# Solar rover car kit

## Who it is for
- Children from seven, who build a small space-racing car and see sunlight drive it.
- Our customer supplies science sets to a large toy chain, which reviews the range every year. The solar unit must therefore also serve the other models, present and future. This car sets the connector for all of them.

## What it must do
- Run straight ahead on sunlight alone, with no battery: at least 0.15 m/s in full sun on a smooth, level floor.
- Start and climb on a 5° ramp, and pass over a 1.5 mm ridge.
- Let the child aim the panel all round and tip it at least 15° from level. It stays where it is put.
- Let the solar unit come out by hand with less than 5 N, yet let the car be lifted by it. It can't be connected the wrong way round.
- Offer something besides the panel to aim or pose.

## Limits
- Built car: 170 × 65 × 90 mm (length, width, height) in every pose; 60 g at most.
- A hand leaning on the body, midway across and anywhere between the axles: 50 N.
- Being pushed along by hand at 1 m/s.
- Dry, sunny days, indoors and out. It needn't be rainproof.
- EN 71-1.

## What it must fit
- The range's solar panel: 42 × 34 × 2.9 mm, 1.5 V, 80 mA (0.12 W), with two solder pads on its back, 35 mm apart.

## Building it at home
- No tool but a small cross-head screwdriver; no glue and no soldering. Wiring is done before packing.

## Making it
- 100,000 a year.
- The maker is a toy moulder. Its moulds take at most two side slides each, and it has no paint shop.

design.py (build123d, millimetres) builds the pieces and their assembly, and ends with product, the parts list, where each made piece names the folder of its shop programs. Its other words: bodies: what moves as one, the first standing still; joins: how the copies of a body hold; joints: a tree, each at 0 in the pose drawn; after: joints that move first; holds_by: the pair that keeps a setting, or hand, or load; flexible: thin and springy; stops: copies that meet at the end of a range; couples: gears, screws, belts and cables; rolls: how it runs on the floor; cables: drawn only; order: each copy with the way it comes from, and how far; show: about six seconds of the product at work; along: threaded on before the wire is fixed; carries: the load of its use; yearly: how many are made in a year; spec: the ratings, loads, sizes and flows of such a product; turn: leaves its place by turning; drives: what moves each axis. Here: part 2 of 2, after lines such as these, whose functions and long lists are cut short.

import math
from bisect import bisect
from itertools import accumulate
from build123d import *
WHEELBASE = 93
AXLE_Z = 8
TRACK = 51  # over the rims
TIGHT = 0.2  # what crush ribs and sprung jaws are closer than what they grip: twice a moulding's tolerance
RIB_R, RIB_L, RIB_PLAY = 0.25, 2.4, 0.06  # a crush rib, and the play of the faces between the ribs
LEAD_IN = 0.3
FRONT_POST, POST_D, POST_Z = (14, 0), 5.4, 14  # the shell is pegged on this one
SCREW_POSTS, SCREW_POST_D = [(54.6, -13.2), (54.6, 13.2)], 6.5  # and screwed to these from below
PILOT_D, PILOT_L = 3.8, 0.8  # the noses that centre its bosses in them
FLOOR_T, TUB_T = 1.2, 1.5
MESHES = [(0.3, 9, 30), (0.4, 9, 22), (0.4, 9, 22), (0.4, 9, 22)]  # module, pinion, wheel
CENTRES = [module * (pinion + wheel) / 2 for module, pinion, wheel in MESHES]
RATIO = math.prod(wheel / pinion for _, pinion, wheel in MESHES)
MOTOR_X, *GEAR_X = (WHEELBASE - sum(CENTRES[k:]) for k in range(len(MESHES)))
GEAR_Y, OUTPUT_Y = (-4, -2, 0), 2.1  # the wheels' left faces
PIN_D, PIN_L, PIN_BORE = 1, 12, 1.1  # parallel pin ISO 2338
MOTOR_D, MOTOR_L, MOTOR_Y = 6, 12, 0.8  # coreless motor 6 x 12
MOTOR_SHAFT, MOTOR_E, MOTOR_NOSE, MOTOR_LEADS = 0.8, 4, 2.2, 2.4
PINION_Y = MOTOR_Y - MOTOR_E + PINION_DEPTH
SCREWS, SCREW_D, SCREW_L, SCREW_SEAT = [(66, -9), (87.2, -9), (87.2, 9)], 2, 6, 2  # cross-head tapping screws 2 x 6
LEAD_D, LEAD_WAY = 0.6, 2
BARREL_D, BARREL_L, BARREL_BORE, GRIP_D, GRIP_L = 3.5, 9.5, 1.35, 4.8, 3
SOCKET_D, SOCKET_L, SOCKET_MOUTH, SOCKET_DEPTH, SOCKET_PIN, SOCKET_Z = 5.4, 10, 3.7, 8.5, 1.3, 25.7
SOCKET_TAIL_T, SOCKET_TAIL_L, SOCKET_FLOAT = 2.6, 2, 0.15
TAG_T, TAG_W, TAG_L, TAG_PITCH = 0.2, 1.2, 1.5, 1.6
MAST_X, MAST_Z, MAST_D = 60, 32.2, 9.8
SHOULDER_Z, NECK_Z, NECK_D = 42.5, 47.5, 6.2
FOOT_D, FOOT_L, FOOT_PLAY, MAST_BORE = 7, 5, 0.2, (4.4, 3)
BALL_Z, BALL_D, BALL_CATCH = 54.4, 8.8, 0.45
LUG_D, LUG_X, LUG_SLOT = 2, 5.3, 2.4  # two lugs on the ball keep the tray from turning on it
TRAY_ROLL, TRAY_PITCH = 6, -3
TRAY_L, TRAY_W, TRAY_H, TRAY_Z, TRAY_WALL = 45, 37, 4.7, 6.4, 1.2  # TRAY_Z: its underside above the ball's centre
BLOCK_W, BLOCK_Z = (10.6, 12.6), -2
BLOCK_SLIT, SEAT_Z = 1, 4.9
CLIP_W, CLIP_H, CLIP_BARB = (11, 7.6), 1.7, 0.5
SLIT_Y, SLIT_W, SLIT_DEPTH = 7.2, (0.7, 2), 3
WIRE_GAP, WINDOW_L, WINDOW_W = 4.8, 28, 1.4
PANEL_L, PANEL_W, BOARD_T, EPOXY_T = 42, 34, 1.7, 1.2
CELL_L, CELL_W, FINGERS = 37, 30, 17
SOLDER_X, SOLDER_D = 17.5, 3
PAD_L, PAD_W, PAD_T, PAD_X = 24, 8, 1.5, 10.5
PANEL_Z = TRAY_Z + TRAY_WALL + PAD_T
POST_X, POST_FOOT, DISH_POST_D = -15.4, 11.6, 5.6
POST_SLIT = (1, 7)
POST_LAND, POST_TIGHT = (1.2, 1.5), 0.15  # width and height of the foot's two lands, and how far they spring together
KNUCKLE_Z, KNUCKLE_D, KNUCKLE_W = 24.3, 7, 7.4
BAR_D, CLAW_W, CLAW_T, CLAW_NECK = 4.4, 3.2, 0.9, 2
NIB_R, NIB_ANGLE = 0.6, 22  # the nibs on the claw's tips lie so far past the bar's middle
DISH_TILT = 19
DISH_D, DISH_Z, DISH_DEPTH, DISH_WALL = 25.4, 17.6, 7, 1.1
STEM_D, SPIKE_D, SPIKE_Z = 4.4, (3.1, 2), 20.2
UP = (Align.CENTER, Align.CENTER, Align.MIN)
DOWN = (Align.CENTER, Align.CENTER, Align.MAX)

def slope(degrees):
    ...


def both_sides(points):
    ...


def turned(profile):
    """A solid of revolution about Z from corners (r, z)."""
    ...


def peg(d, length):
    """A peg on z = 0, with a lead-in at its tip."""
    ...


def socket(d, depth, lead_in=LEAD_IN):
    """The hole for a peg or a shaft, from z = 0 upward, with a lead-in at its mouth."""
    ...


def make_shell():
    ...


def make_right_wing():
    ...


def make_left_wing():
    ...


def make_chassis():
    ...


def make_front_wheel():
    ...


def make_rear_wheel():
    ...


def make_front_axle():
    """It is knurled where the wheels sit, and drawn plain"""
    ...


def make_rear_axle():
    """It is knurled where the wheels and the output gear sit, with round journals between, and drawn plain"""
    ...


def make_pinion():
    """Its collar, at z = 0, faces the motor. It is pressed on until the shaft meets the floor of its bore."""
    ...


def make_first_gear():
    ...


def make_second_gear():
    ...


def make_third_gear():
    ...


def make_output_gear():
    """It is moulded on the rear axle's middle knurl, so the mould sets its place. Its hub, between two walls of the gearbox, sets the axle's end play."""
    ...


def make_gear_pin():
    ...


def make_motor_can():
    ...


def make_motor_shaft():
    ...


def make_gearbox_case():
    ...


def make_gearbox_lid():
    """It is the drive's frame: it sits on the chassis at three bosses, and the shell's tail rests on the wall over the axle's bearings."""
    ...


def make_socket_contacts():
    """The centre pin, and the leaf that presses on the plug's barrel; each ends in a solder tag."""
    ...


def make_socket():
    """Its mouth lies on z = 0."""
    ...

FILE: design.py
def make_plug():
    """Its grip stands on z = 0, and its barrel points down."""
    with BuildPart() as plug:
        add(peg(GRIP_D, GRIP_L))
        add(peg(BARREL_D, BARREL_L), rotation=(180, 0, 0))
        with Locations((0, 0, -BARREL_L)):
            add(socket(BARREL_BORE, BARREL_L - 1), mode=Mode.SUBTRACT)
        with Locations((0, 0, GRIP_L)), GridLocations(TAG_PITCH, 0, 2, 1):
            Box(TAG_T, TAG_W, TAG_L, align=UP)
    return plug.part


def make_screw():
    with BuildPart() as screw:
        add(turned([(0, -SCREW_L), (0.2, -SCREW_L), (SCREW_D / 2, 1.6 - SCREW_L), (SCREW_D / 2, 0), (1.9, 0), (1.9, 0.9), (1.3, 1.6), (0, 1.6)]))
        with BuildSketch(Plane.XY.offset(1.6)):
            Rectangle(2, 0.5)
            Rectangle(0.5, 2)
        extrude(amount=-0.9, mode=Mode.SUBTRACT)
    return screw.part


def mast_bore():
    """The plug's seat and the leads' way"""
    with BuildPart() as bore:
        with Locations((0, 0, -FOOT_L)):
            Cone(MAST_BORE[0] / 2, MAST_BORE[1] / 2, FOOT_L + BALL_Z - MAST_Z + BALL_D / 2 + 1, align=UP)
            add(socket(GRIP_D + RIB_PLAY, GRIP_L, 0.2))
    return bore.part


def make_mast():
    """It stands on its shoulder at z = 0."""
    ball, neck = BALL_Z - MAST_Z, NECK_D / 2
    with BuildPart() as mast:
        with BuildSketch(Plane.XZ):
            with BuildLine():
                Polyline((neck, NECK_Z - MAST_Z), (neck, ball), (0, ball), (0, 0), (MAST_D / 2, 0), (MAST_D / 2, SHOULDER_Z - MAST_Z - 1))
                Spline((MAST_D / 2, SHOULDER_Z - MAST_Z - 1), (neck, NECK_Z - MAST_Z), tangents=[(0, 1), (0, 1)])
            make_face()
        revolve(axis=Axis.Z)
        add(peg(FOOT_D, FOOT_L), rotation=(180, 0, 0))
        with Locations((0, 0, ball)):
            Sphere(BALL_D / 2)
            for side in (-1, 1):
                add(peg(LUG_D, LUG_X), rotation=(0, 90 * side, 0))
        add(mast_bore(), mode=Mode.SUBTRACT)
    return mast.part


def block():
    with BuildPart() as solid:
        for z, w in zip((BLOCK_Z, TRAY_Z), BLOCK_W):
            with BuildSketch(Plane.XY.offset(z)):
                RectangleRounded(w, w - 0.3 * (z - BLOCK_Z) / 2, 1.6)
        loft(ruled=True)
    return solid.part


def band(half):
    """A slice along the tray's block, which widens downward at its mouth"""
    with BuildPart() as part:
        with BuildSketch(Plane.YZ):
            Polygon([(y, z) for z, y in both_sides([(BLOCK_Z, half + LEAD_IN), (BLOCK_Z + LEAD_IN, half), (TRAY_Z, half - 0.1)])][::-1], align=None)
        extrude(amount=BLOCK_W[1], both=True)
    return part.part


def well(grow=0):
    """The jaws' hollow for the ball. It runs out through the tray's floor, so that the mould draws it from above"""
    r, top = (BALL_D - TIGHT) / 2 + grow, TRAY_Z + TRAY_WALL
    with BuildPart() as hollow:
        with BuildSketch(Plane.XZ):
            with BuildLine():
                RadiusArc((r, 0), (0, -r), r)
                Polyline((r, 0), (r + 0.1, top), (0, top), (0, -r))
            make_face()
        revolve(axis=Axis.Z)
    return hollow.part


def ball_seats():
    """The block's two end walls. The ball bears up against them, and its lugs run in their slots; the mould draws them from below"""
    r, half = BALL_D / 2, BALL_D / 2 - BALL_CATCH - BLOCK_SLIT
    with BuildPart() as walls:
        with BuildSketch(Plane.YZ):
            Polygon([(y, z) for z, y in both_sides([(BLOCK_Z, half - 0.2), (TRAY_Z, half - 0.1)])][::-1], align=None)
            with Locations((0, BLOCK_Z)):
                SlotOverall(2 * (SEAT_Z - BLOCK_Z - 1.6), LUG_SLOT, rotation=90, mode=Mode.SUBTRACT)
        extrude(amount=BLOCK_W[1], both=True)
        add(block(), mode=Mode.INTERSECT)
        Sphere(r, arc_size1=0, align=UP, mode=Mode.SUBTRACT)
        Cone(r + 0.1, r, -BLOCK_Z, align=DOWN, mode=Mode.SUBTRACT)
        Box(WIRE_GAP, BALL_D, 2 * TRAY_Z, mode=Mode.SUBTRACT)
        add(well().split(Plane.XY.offset(SEAT_Z)), mode=Mode.SUBTRACT)
    return walls.part


def make_tray():
    """The ball's centre is its origin."""
    rim, inner, catch = TRAY_Z + TRAY_H, TRAY_L / 2 - TRAY_WALL, PANEL_Z + BOARD_T + 0.3
    with BuildPart() as tray:
        with BuildSketch(Plane.XY.offset(TRAY_Z)):
            RectangleRounded(TRAY_L + 0.1, TRAY_W + 0.1, 0.9)
        extrude(amount=TRAY_H, taper=0.7)
        with BuildSketch(Plane.XY.offset(TRAY_Z + TRAY_WALL)):
            RectangleRounded(2 * inner - 0.1, TRAY_W - 2 * TRAY_WALL - 0.1, 0.3)
        extrude(amount=TRAY_H, taper=-0.7, mode=Mode.SUBTRACT)
        # A clip on each short side, with a window under its barb for the mould
        with BuildPart():
            with BuildSketch(Plane.XZ):
                barb = [(PANEL_L / 2 - CLIP_BARB, catch + 0.4), (PANEL_L / 2 - CLIP_BARB, catch), (inner, catch)]
                back = [((TRAY_L + 0.1) / 2 - (z - TRAY_Z) * slope(0.7), z) for z in (rim - 1, rim + CLIP_H)]
                Polygon((inner, rim - 1), *back, (inner - 0.1, rim + CLIP_H), *barb, align=None)
                mirror(about=Plane.YZ)
            extrude(amount=CLIP_W[0] / 2, both=True)
            with BuildSketch(Plane.YZ):
                flank = [(rim - 1, CLIP_W[0] / 2), (rim, CLIP_W[0] / 2 - 0.4), (rim + 0.6, CLIP_W[1] / 2 + 0.3), (rim + CLIP_H, CLIP_W[1] / 2)]
                Polygon([(y, z) for z, y in both_sides(flank)][::-1], align=None)
            extrude(amount=TRAY_L, both=True, mode=Mode.INTERSECT)
        add(clip_windows(), mode=Mode.SUBTRACT)
        # Two slits in the front rim, which free the clip between them
        with BuildSketch(Plane.YZ.offset(-inner + 0.2)):
            with Locations((-SLIT_Y, rim), (SLIT_Y, rim)):
                Polygon([(y, z) for z, y in both_sides([(-SLIT_DEPTH, SLIT_W[0] / 2), (-0.8, SLIT_W[0] / 2 + 0.15), (0, SLIT_W[1] / 2)])][::-1], align=None)
        extrude(amount=-2 * TRAY_WALL, mode=Mode.SUBTRACT)
        # The block's sides are two thin jaws that spring over the ball and grip it
        add(block())
        add([band(BALL_D / 2 - BALL_CATCH), well()], mode=Mode.SUBTRACT)
        add(ball_seats())
    return tray.part


def clip_windows():
    """They let the mould form the barbs, and part the end rims from the floor, so that these spring with their clips"""
    inner, catch = TRAY_L / 2 - TRAY_WALL, PANEL_Z + BOARD_T + 0.3
    with BuildPart() as windows:
        with BuildSketch(Plane.XY.offset(catch)):
            with GridLocations(2 * inner - WINDOW_W, 0, 2, 1):
                Rectangle(WINDOW_W, CLIP_W[0] + 0.4)
        extrude(amount=TRAY_Z - catch - 0.5, taper=-0.7)
        with BuildSketch(Plane.XY.offset(TRAY_Z + TRAY_WALL)):
            with GridLocations(2 * inner - WINDOW_W, 0, 2, 1):
                Rectangle(WINDOW_W + 0.2, WINDOW_L)
        extrude(amount=-TRAY_WALL - 0.5)
    return windows.part


def make_pad():
    with BuildPart() as pad:
        with BuildSketch():
            RectangleRounded(PAD_W, PAD_L, 1)
        extrude(amount=PAD_T)
    return pad.part


def make_panel_board():
    with BuildPart() as board:
        with BuildSketch():
            RectangleRounded(PANEL_L, PANEL_W, 0.6)
        extrude(amount=BOARD_T)
        for z, l, w, r in ((BOARD_T, PANEL_L - 0.4, PANEL_W - 0.4, 0.6), (BOARD_T + EPOXY_T * 0.65, PANEL_L - 2.5, PANEL_W - 1.8, 0.8),
                           (BOARD_T + EPOXY_T, CELL_L + 0.8, CELL_W + 0.8, 1)):
            with BuildSketch(Plane.XY.offset(z)):
                RectangleRounded(l, w, r)
        loft()  # the poured epoxy
        with Locations((0, 0, BOARD_T + EPOXY_T)):
            Box(CELL_L, CELL_W, 0.4, align=DOWN, mode=Mode.SUBTRACT)
        with GridLocations(2 * SOLDER_X, 0, 2, 1):
            Cylinder(SOLDER_D / 2, 0.2, align=UP, mode=Mode.SUBTRACT)
    return board.part


def make_panel_grid():
    with BuildPart() as grid:
        with BuildSketch(Plane.XY.offset(BOARD_T + EPOXY_T)):
            with GridLocations(0, (CELL_W - 1.6) / (FINGERS - 1), 1, FINGERS):
                Rectangle(CELL_L - 1.2, 0.2)
            with Locations((0.8 - CELL_L / 2, 0)):
                Rectangle(0.7, CELL_W - 1)  # the bus bar
        extrude(amount=-0.2)
    return grid.part


def make_panel_cell():
    with BuildPart() as cell:
        with Locations((0, 0, BOARD_T + EPOXY_T)):
            Box(CELL_L, CELL_W, 0.4, align=DOWN)
        add(make_panel_grid(), mode=Mode.SUBTRACT)
    return cell.part


def make_solder_pad():
    with BuildPart() as pad:
        Cylinder(SOLDER_D / 2, 0.2, align=UP)
    return pad.part


def make_dish_post():
    """The knuckle's centre is its origin."""
    foot, r, cheek = POST_FOOT - KNUCKLE_Z, DISH_POST_D / 2, CLAW_W / 2 + 0.1
    with BuildPart() as post:
        with Locations((0, 0, -1.5)):
            add(peg(2 * r, -1.5 - foot), rotation=(180, 0, 0))
        with BuildSketch(Plane.XY) as section:
            Polygon((0, KNUCKLE_W / 2 + 0.1), (KNUCKLE_D / 2, KNUCKLE_W / 2), (KNUCKLE_D / 2, -KNUCKLE_W / 2), (0, -KNUCKLE_W / 2 - 0.1), align=None)
            fillet(section.vertices().group_by(Axis.X)[-1], 0.6)
        revolve(axis=Axis.Y)
        # The gap between the cheeks leaves the bar for the dish's claw
        with BuildSketch(Plane.XY):
            Polygon([(BAR_D / 2, -cheek), (KNUCKLE_D / 2 + 0.05, -cheek - 0.1), (KNUCKLE_D / 2 + 0.05, cheek + 0.1), (BAR_D / 2, cheek)], align=None)
        revolve(axis=Axis.Y, mode=Mode.SUBTRACT)
        with BuildSketch(Plane.XZ):
            Polygon((-KNUCKLE_D, -KNUCKLE_D / 2 - 0.7), (0, -KNUCKLE_D / 2 - 0.2), (KNUCKLE_D, -KNUCKLE_D / 2 - 0.7), (KNUCKLE_D, -1), (-KNUCKLE_D, -1), align=None)
            Circle(BAR_D / 2 + CLAW_T, mode=Mode.SUBTRACT)
        extrude(amount=cheek + 0.12, both=True, mode=Mode.SUBTRACT)
        # The foot is hollow and slit at the back. It touches its socket only with a land on each side, so that it is free to spring
        with BuildPart():
            with Locations((0, 0, foot + POST_LAND[1])):
                add(peg(DISH_POST_D + RIB_PLAY + POST_TIGHT, POST_LAND[1]), rotation=(180, 0, 0))
                Box(POST_LAND[0], KNUCKLE_W, POST_LAND[1], align=DOWN, mode=Mode.INTERSECT)
        with Locations((0, 0, foot)):
            Cone(r - 0.9, r - 1.2, -foot - KNUCKLE_D / 2 - 1.5, align=UP, mode=Mode.SUBTRACT)
        with BuildSketch(Plane.YZ):
            with Locations((0, foot)):
                SlotOverall(2 * POST_SLIT[1], POST_SLIT[0], rotation=90)
        extrude(amount=DISH_POST_D, mode=Mode.SUBTRACT)
    return post.part


def bowl(grow=0):
    """The hollow of the dish, round its spike."""
    r, floor = DISH_D / 2 - DISH_WALL + grow, DISH_Z - DISH_DEPTH - grow
    with BuildPart() as hollow:
        with BuildSketch(Plane.XZ):
            with BuildLine():
                Spline((0, floor), (r * 0.55, floor + DISH_DEPTH * 0.27), (r, DISH_Z), tangents=[(1, 0), (0.6, 1)])
                Polyline((r, DISH_Z), (0, DISH_Z), (0, floor))
            make_face()
        revolve(axis=Axis.Z)
    return hollow.part


def make_dish():
    """The knuckle's centre is its origin, and it looks along +z."""
    r, back, root = DISH_D / 2, DISH_Z - DISH_DEPTH - DISH_WALL, KNUCKLE_D / 2 + 0.4
    with BuildPart() as dish:
        with BuildSketch(Plane.XZ) as section:
            with BuildLine():
                Spline((STEM_D / 2 + 1.2, back + 0.3), (r * 0.6, back + DISH_DEPTH * 0.3), (r, DISH_Z - 0.7), tangents=[(1, 0.3), (0.65, 1)])
                Polyline((r, DISH_Z - 0.7), (r - 0.05, DISH_Z - 0.3), (r - 0.35, DISH_Z), (0, DISH_Z), (0, root), (STEM_D / 2, root), (STEM_D / 2, back - 1.3))
                Spline((STEM_D / 2, back - 1.3), (STEM_D / 2 + 1.2, back + 0.3), tangents=[(0, 1), (1, 0.3)])
            make_face()
        revolve(axis=Axis.Z)
        add(bowl(), mode=Mode.SUBTRACT)
        with Locations((0, 0, back)):
            Cone(SPIKE_D[0] / 2, SPIKE_D[1] / 2, SPIKE_Z - back, align=UP)
        fillet(dish.edges().group_by(Axis.Z)[-1], 0.7)
        # The claw clips on the post's bar. It touches it only at its root and with a nib on each tip, so that its arms bend over their whole length
        with BuildSketch(Plane.XZ) as claw:
            Circle(KNUCKLE_D / 2)
            Rectangle(CLAW_NECK, root + 0.5, align=(Align.CENTER, Align.MIN))
            fillet(claw.vertices().filter_by(lambda v: abs(abs(v.X) - CLAW_NECK / 2) < 0.01 and v.Y < root), 0.4)
            Circle(KNUCKLE_D / 2 - CLAW_T, mode=Mode.SUBTRACT)
            with PolarLocations((BAR_D - TIGHT) / 2 + NIB_R, 2, 180 + NIB_ANGLE, 180 - 2 * NIB_ANGLE, endpoint=True):
                Circle(NIB_R)
            with Locations((0, BAR_D / 2 + NIB_R)):
                Circle(NIB_R)
            Polygon((0, 0), *((side * KNUCKLE_D, -KNUCKLE_D * slope(NIB_ANGLE + 10)) for side in (-1, 1)), align=None, mode=Mode.SUBTRACT)
        extrude(amount=CLAW_W / 2, both=True)
    return dish.part


BALL_AT = (MAST_X, 0, BALL_Z)
KNUCKLE_AT = (POST_X, 0, KNUCKLE_Z)
ON_TRAY = Location(BALL_AT, (TRAY_ROLL, TRAY_PITCH, 0))
ON_PANEL = ON_TRAY * Pos(0, 0, PANEL_Z)
ON_MOTOR = Location((MOTOR_X, MOTOR_Y, AXLE_Z), (90, 0, 0))
ON_GEARBOX = Pos(0, 0, AXLE_Z)
ON_SOCKET = Pos(MAST_X, 0, SOCKET_Z)


def on_shaft(x, y, side=-1, turn=0):
    """A place on a cross shaft, from which the piece's z runs toward the right (or, from the right side, toward the left)."""
    return Location((x, y, AXLE_Z), (90 * side, 0, turn))


if __name__ == "__main__":
    front_wheel, rear_wheel, gear_pin, screw = make_front_wheel(), make_rear_wheel(), make_gear_pin(), make_screw()
    pad, solder_pad = make_pad(), make_solder_pad()
    assembly = Compound(children=[
        make_chassis(),  # Chassis-1
        make_shell(),  # Shell-1
        make_left_wing(),  # Left wing-1
        make_right_wing(),  # Right wing-1
        on_shaft(0, 0) * make_front_axle(),  # Front axle-1
        *[on_shaft(0, side * TRACK / 2, side, 70) * front_wheel for side in (-1, 1)],  # Front wheel
        on_shaft(WHEELBASE, 0) * make_rear_axle(),  # Rear axle-1
        *[on_shaft(WHEELBASE, side * TRACK / 2, side) * rear_wheel for side in (-1, 1)],  # Rear wheel
        ON_GEARBOX * make_gearbox_case(),  # Gearbox case-1
        ON_GEARBOX * make_gearbox_lid(),  # Gearbox lid-1
        *[ON_GEARBOX * Pos(x, y, SCREW_SEAT) * screw for x, y in SCREWS],  # Screw
        *[Location((x, y, POST_Z - PILOT_L - FLOOR_T), (180, 0, 0)) * screw for x, y in SCREW_POSTS],  # Screw
        ON_MOTOR * make_motor_can(),  # Motor can-1
        ON_MOTOR * make_motor_shaft(),  # Motor shaft-1
        on_shaft(MOTOR_X, PINION_Y, 1) * make_pinion(),  # Pinion-1
        on_shaft(GEAR_X[0], GEAR_Y[0]) * make_first_gear(),  # First gear-1
        on_shaft(GEAR_X[1], GEAR_Y[1]) * make_second_gear(),  # Second gear-1
        on_shaft(GEAR_X[2], GEAR_Y[2]) * make_third_gear(),  # Third gear-1
        on_shaft(WHEELBASE, OUTPUT_Y) * make_output_gear(),  # Output gear-1
        *[on_shaft(x, -PIN_L / 2) * gear_pin for x in GEAR_X],  # Gear pin
        ON_SOCKET * make_socket(),  # Socket-1
        ON_SOCKET * make_socket_contacts(),  # Socket contacts-1
        Pos(MAST_X, 0, MAST_Z - FOOT_L) * make_plug(),  # Plug-1
        Pos(MAST_X, 0, MAST_Z) * make_mast(),  # Mast-1
        ON_TRAY * make_tray(),  # Tray-1
        *[ON_PANEL * Pos(side * PAD_X, 0, -PAD_T) * pad for side in (-1, 1)],  # Foam pad
        ON_PANEL * make_panel_board(),  # Solar panel-1
        ON_PANEL * make_panel_cell(),  # Solar cell-1
        ON_PANEL * make_panel_grid(),  # Cell grid-1
        *[ON_PANEL * Pos(side * SOLDER_X, 0) * solder_pad for side in (-1, 1)],  # Solder pad
        Pos(KNUCKLE_AT) * make_dish_post(),  # Dish post-1
        Location(KNUCKLE_AT, (0, DISH_TILT - 90, 0)) * make_dish(),  # Dish-1
    ])

GREY, DARK, WHITE = "#8a9a9a plastic", "#555a55 plastic", "#f2f3e8 plastic"
MOTOR = "coreless motor 6 x 12, shaft 0.8, 1.5 V 0.1 W, 14000 rpm, CCW"
PANEL = "small solar panel 1.5 V 80 mA 0.12 W, 42 x 34 x 2.9, epoxy"
SOCKET = "DC barrel socket 3.5 x 1.35, in-line, with solder tags, 12 V 1 A, withdrawal force 1 to 3 N"
MOTOR_RATED, MOTOR_STALL, MOTOR_RPM, MESH_EFFICIENCY = 0.00003, 0.00007, 10000, 0.82
GEARING = RATIO * MESH_EFFICIENCY ** len(MESHES)
ACROSS, ABOVE = [0, 1, 0], [0, 0, 1]
TRAY_UP = list((ON_TRAY * Pos(0, 0, 1)).position - ON_TRAY.position)


def moulded(name, finish, material="ABS"):
    return {name: {"folder": name.lower().replace(" ", "_"), "material": material, "finish": finish}}


def rolled_in(group, x, mesh, swing=45):
    """A gear is set on the pinion at x from above and behind, and rolls down round it into its seat."""
    _, pinion, wheel_teeth = MESHES[mesh]
    angle, half = swing * (1 + pinion / wheel_teeth), math.radians(swing / 2)
    reach = CENTRES[mesh] * (math.cos(half) - math.sin(half) / slope(angle / 2))
    pivot = [x + reach * math.cos(half), 0, AXLE_Z + reach * math.sin(half)]
    return {"put": [group], "turn": {"at": pivot, "axis": [0, -1, 0], "angle": angle}, "from": [1, 0, slope(swing)], "travel": 12}


def panel_lead(side, finish):
    """From a solder pad over a foam pad, which takes the pull, in a slack loop to the ball, and down the mast to a tag of the plug"""
    def on_tray(at, way):
        place = (ON_TRAY * Pos(at)).position
        return ["panel", list(place), list((ON_TRAY * Pos(at) * Pos(way)).position - place)]
    level, lane = PANEL_Z - LEAD_D / 2, MAST_X + side * 0.5
    return {"d": LEAD_D, "finish": finish, "through": [
        on_tray((side * SOLDER_X, 0, level), (-side, 0, 0)), on_tray((side * 7, 0, level), (-side, 0, 0)), on_tray((side * 4.8, side * 2.4, level), (0, side, 0)),
        on_tray((side * 4.8, side * 9, level), (0, side, 0)), on_tray((side * 2.6, side * 11.2, level), (-side, 0, 0)), on_tray((side * 0.5, side * 9, level), (0, -side, 0)),
        on_tray((side * 0.5, side * 3, level), (0, -side, 0)), on_tray((side * 0.5, 0, TRAY_Z - 1), (0, 0, -1)),
        ["mast", [lane, 0, BALL_Z], [0, 0, -1]], ["mast", [MAST_X + side * TAG_PITCH / 2, 0, MAST_Z - FOOT_L + GRIP_L + TAG_L], [0, 0, -1]]]}


def motor_lead(side, finish):
    """From the motor's brush cap, round the gearbox's edge and through the lid's channel up to a tag of the socket"""
    start, back, level = MOTOR_X + side * MOTOR_LEADS / 2, MOTOR_Y + MOTOR_L, AXLE_Z + LEAD_D / 2
    lane, tag = MAST_X - side * 0.35, 0 if side > 0 else TAG_PITCH
    return {"d": LEAD_D, "finish": finish, "through": [
        ["chassis", [start, back - 0.4, AXLE_Z], [0, 1, 0]], ["chassis", [start, back + 1.3, AXLE_Z], [0, 1, 0]],
        ["chassis", [(start + lane) / 2, back + 3.8 + side * 0.4, level], [-1, 0, 0]], ["chassis", [lane, back, level], [0, -1, 0]],
        ["chassis", [lane, tag + 2, level], [0, -1, 0]], ["chassis", [lane, tag, level + 2], [0, 0, 1]],
        ["chassis", [lane, tag, SOCKET_Z - SOCKET_L - SOCKET_TAIL_L - TAG_L], [0, 0, 1]]]}


product = {
    "name": "Solar rover car",
    "yearly": 100000,
    "pieces": {
        **moulded("Chassis", DARK), **moulded("Shell", GREY), **moulded("Left wing", GREY), **moulded("Right wing", GREY),
        **moulded("Front wheel", DARK), **moulded("Rear wheel", DARK), **moulded("Gearbox case", DARK), **moulded("Gearbox lid", DARK),
        **moulded("Pinion", "yellow plastic", "acetal (POM)"), **moulded("First gear", "red plastic", "acetal (POM)"),
        **moulded("Second gear", "orange plastic", "acetal (POM)"), **moulded("Third gear", "blue plastic", "acetal (POM)"),
        **moulded("Output gear", "green plastic", "acetal (POM)"),
        **moulded("Mast", WHITE), **moulded("Tray", WHITE), **moulded("Dish post", WHITE), **moulded("Dish", WHITE),
        "Front axle": {"folder": "front_axle", "material": "cold-heading steel C10C", "finish": "nickel"},
        "Rear axle": {"folder": "rear_axle", "material": "cold-heading steel C10C", "finish": "nickel"},
        "Foam pad": {"folder": "foam_pad", "material": "foam", "finish": "white foam"},
        "Gear pin": {"bought": f"ISO2338 {PIN_D}x{PIN_L}"},
        "Screw": {"bought": f"TAPPING {SCREW_D}x{SCREW_L}"},
        "Motor can": {"bought": MOTOR, "material": "steel, nickel plated", "finish": "nickel", "grams": 1.33},
        "Motor shaft": {"bought": MOTOR, "material": "stainless steel", "finish": "steel", "grams": 0.07},
        "Socket": {"bought": SOCKET, "material": "pbt", "finish": "black plastic", "grams": 0.2},
        "Socket contacts": {"bought": SOCKET, "material": "phosphor bronze, nickel plated", "finish": "nickel", "grams": 0.15, "flexible": True},
        "Plug": {"bought": "DC barrel plug 3.5 x 1.35 x 9.5, with solder tags, 12 V 1 A", "material": "brass and pbt", "finish": "nickel", "grams": 0.5},
        "Solar panel": {"bought": PANEL, "material": "fibreglass and epoxy", "finish": "black plastic", "grams": 5.4},
        "Solar cell": {"bought": PANEL, "material": "silicon", "finish": "#4b4f54 plastic", "grams": 0.9},
        "Cell grid": {"bought": PANEL, "material": "silver", "finish": "#8c9196 paint", "grams": 0.2},
        "Solder pad": {"bought": PANEL, "material": "tinned copper", "finish": "tinned", "grams": 0.01},
    },
    "bodies": {
        "chassis": ["Chassis-1"],
        "front axle": ["Front axle-1", "Front wheel-1", "Front wheel-2"],
        "rear axle": ["Rear axle-1", "Rear wheel-1", "Rear wheel-2", "Output gear-1"],
        "third gear": ["Third gear-1"],
        "second gear": ["Second gear-1"],
        "first gear": ["First gear-1"],
        "rotor": ["Motor shaft-1", "Pinion-1"],
        "mast": ["Mast-1", "Plug-1"],
        "panel": ["Tray-1", "Foam pad-1", "Foam pad-2", "Solar panel-1", "Solar cell-1", "Cell grid-1", "Solder pad-1", "Solder pad-2"],
        "dish post": ["Dish post-1"],
        "dish": ["Dish-1"],
    },
    "joins": [
        ["Shell-1", "Chassis-1", "press"], ["Left wing-1", "Shell-1", "press"], ["Right wing-1", "Shell-1", "press"],
        ["Gearbox lid-1", "Chassis-1", "press"], ["Plug-1", "Mast-1", "glue"],
        *[[f"{end} wheel-{k}", f"{end} axle-1", "press"] for end in ("Front", "Rear") for k in (1, 2)],
        ["Output gear-1", "Rear axle-1", "overmould"], ["Pinion-1", "Motor shaft-1", "press"],
        *[[f"Foam pad-{k}", other, "glue"] for k in (1, 2) for other in ("Tray-1", "Solar panel-1")],  # they are double-sided tape
        ["Solar panel-1", "Tray-1", "snap"],
        ["Solar cell-1", "Solar panel-1", "glue"], ["Cell grid-1", "Solar cell-1", "glue"],  # the panel comes with both potted in its epoxy
        ["Tray-1", "Mast-1", "snap"], ["Dish-1", "Dish post-1", "snap"],  # round catches, which let go at a firm pull
    ],
    "joints": [
        {"name": "front axle", "type": "hinge", "on": "chassis", "moves": "front axle", "at": [0, 0, AXLE_Z], "axis": ACROSS},
        {"name": "rear axle", "type": "hinge", "on": "chassis", "moves": "rear axle", "at": [WHEELBASE, 0, AXLE_Z], "axis": ACROSS},
        *[{"name": name, "type": "hinge", "on": "chassis", "moves": name, "at": [x, 0, AXLE_Z], "axis": ACROSS}
          for name, x in zip(("first gear", "second gear", "third gear"), GEAR_X)],
        {"name": "rotor", "type": "hinge", "on": "chassis", "moves": "rotor", "at": [MOTOR_X, 0, AXLE_Z], "axis": ACROSS},
        # The mast turns the panel all round on its coaxial plug, so no lead is twisted. The socket's leaf holds it, and lets go at a light pull.
        {"name": "mast", "type": "hinge", "on": "chassis", "moves": "mast", "at": [MAST_X, 0, MAST_Z], "axis": ABOVE, "holds_by": ["Socket contacts-1", "Plug-1"]},
        # The ball tilts until the jaws meet the mast's neck; its lugs leave it only their play to turn in.
        {"name": "panel", "type": "ball", "on": "mast", "moves": "panel", "at": BALL_AT, "axis": TRAY_UP,
         "range": {"tilt": [-26, 14], "lean": [-16, 23], "turn": [-2, 2]}, "holds_by": ["Tray-1", "Mast-1"]},
        # With the dish raised the post turns all round; as it is set, the dish meets a fender at 110 degrees.
        {"name": "dish pan", "type": "hinge", "on": "chassis", "moves": "dish post", "at": [POST_X, 0, POST_FOOT], "axis": ABOVE,
         "after": {"dish tilt": 70}, "holds_by": ["Dish post-1", "Shell-1"]},
        {"name": "dish tilt", "type": "hinge", "on": "dish post", "moves": "dish", "at": KNUCKLE_AT, "axis": ACROSS,
         "range": [-40, 128], "holds_by": ["Dish-1", "Dish post-1"]},
    ],
    "stops": [{"joint": "panel.turn", "at": at, "between": ["Tray-1", "Mast-1"]} for at in (-2, 2)],
    "couples": [
        {"follows": "third gear", "drive": "rear axle", "ratio": -MESHES[3][2] / MESHES[3][1], "between": ["Third gear-1", "Output gear-1"]},
        {"follows": "second gear", "drive": "third gear", "ratio": -MESHES[2][2] / MESHES[2][1], "between": ["Second gear-1", "Third gear-1"]},
        {"follows": "first gear", "drive": "second gear", "ratio": -MESHES[1][2] / MESHES[1][1], "between": ["First gear-1", "Second gear-1"]},
        {"follows": "rotor", "drive": "first gear", "ratio": -MESHES[0][2] / MESHES[0][1], "between": ["Pinion-1", "First gear-1"]},
    ],
    # The motor gives 0.03 mN m at 10,000 rpm and stalls at 0.07 on the panel's 90 mA; the four meshes pass on 45% of it.
    "drives": [{"joint": "rear axle", "by": ["Motor can-1", "Motor shaft-1"], "rated": MOTOR_RATED * GEARING, "peak": MOTOR_STALL * GEARING, "speed": MOTOR_RPM * 6 / RATIO}],
    "rolls": {"along": [-1, 0, 0], "driven_by": "rear axle",
              "wheels": [["front axle", "Front wheel-1"], ["front axle", "Front wheel-2"], ["rear axle", "Rear wheel-1"], ["rear axle", "Rear wheel-2"]]},
    "carries": [{"on": ["Shell-1"], "newtons": 50}],  # a child's hand
    # One rail: the panel, 1.5 V and 80 mA in full sun. Its red lead is soldered to the plug's centre and its black lead to the sleeve.
    # The motor (50 mA running, and no more than the panel's 90 mA stalled) is soldered to the socket likewise; all four leads are 32 AWG.
    # With its red lead on plus the motor turns counter-clockwise, seen on its shaft's end, and so drives the car nose first.
    # There is no driver, sensor, brake or switch: shade stops the car.
    "cables": [panel_lead(1, "red plastic"), panel_lead(-1, "black plastic"), motor_lead(1, "red plastic"), motor_lead(-1, "black plastic")],

    "order": [
        {"put": ["Chassis-1"]},
        {"group": "gearbox", "steps": [
            {"put": ["Gearbox case-1"]},
            {"group": "motor", "steps": [{"put": ["Motor can-1", "Motor shaft-1"]}, {"put": ["Pinion-1"], "from": [0, -1, 0], "travel": 6}]},
            {"put": ["@motor"], "from": ABOVE, "travel": 12},
            {"group": "first shaft", "steps": [{"put": ["First gear-1"]}, {"put": ["Gear pin-1"], "from": [0, -1, 0], "travel": 14}]},
            rolled_in("@first shaft", MOTOR_X, 0),
            {"group": "second shaft", "steps": [{"put": ["Second gear-1"]}, {"put": ["Gear pin-2"], "from": [0, -1, 0], "travel": 14}]},
            rolled_in("@second shaft", GEAR_X[0], 1),
            {"group": "third shaft", "steps": [{"put": ["Third gear-1"]}, {"put": ["Gear pin-3"], "from": [0, -1, 0], "travel": 14}]},
            rolled_in("@third shaft", GEAR_X[1], 2),
            {"group": "output shaft", "steps": [{"put": ["Rear axle-1"]}, {"put": ["Output gear-1"], "from": [0, 1, 0], "travel": 25}]},
            rolled_in("@output shaft", GEAR_X[2], 3),
            {"put": ["Socket-1", "Socket contacts-1"], "from": ABOVE, "travel": 10},  # it comes soldered to the motor's leads
            {"put": ["Gearbox lid-1"], "from": ABOVE, "travel": 22},
            {"put": ["Screw-1", "Screw-2", "Screw-3"], "from": ABOVE, "travel": 20},
            # The factory presses on three of the four wheels, so that no child's hand bears on a bare axle end.
            {"put": ["Rear wheel-1"], "from": [0, -1, 0], "travel": 10},
            {"put": ["Rear wheel-2"], "from": [0, 1, 0], "travel": 10},
        ]},
        {"put": ["@gearbox"], "from": ABOVE, "travel": 22},
        {"group": "front shaft", "steps": [{"put": ["Front axle-1"]}, {"put": ["Front wheel-1"], "from": [0, -1, 0], "travel": 10}]},
        {"put": ["@front shaft"], "from": [0, -1, 0], "travel": 50},
        {"put": ["Front wheel-2"], "from": [0, 1, 0], "travel": 10},
        {"group": "body", "steps": [
            {"put": ["Shell-1"]},
            {"put": ["Left wing-1", "Right wing-1"], "from": [1, 0, 0], "travel": 15},
        ]},
        {"put": ["@body"], "from": ABOVE, "travel": 28},
        {"put": ["Screw-4", "Screw-5"], "from": [0, 0, -1], "travel": 20},
        # The factory wires the solar module; the buyer plugs it into whichever model is to run.
        {"group": "solar module", "steps": [
            {"put": ["Mast-1"]},
            {"put": ["Plug-1"], "from": [0, 0, -1], "travel": 8},
            {"put": ["Tray-1"], "from": TRAY_UP, "travel": 10},
            {"put": ["Foam pad-1", "Foam pad-2"], "from": TRAY_UP, "travel": 8},
            {"put": ["Solar panel-1", "Solar cell-1", "Cell grid-1", "Solder pad-1", "Solder pad-2"], "from": TRAY_UP, "travel": 8},
        ]},
        {"put": ["@solar module"], "from": ABOVE, "travel": 18},
        {"put": ["Dish post-1"], "from": ABOVE, "travel": 10},
        {"put": ["Dish-1"], "from": [-1, 0, slope(DISH_TILT)], "travel": 10},
    ],
    "show": [
        {"move": {"mast": 90, "panel.tilt": 8, "panel.lean": -10, "dish tilt": 50, "dish pan": 45}, "seconds": 1.2},
        {"move": {"mast": 0, "panel.tilt": 0, "panel.lean": 0, "dish tilt": 0, "dish pan": 0}, "seconds": 1.2},
        {"move": {"rear axle": -1440}, "seconds": 3.6, "steady": True},
    ],
    # The teeth carry most when a child shoves the car to 1 m/s and spins the motor against the panel.
    "spec": {"grams": 45, "volts": 1.5, "watts": 0.12, "loads": [{"joint": "rear axle", "newton_metres": 0.025}]},
}
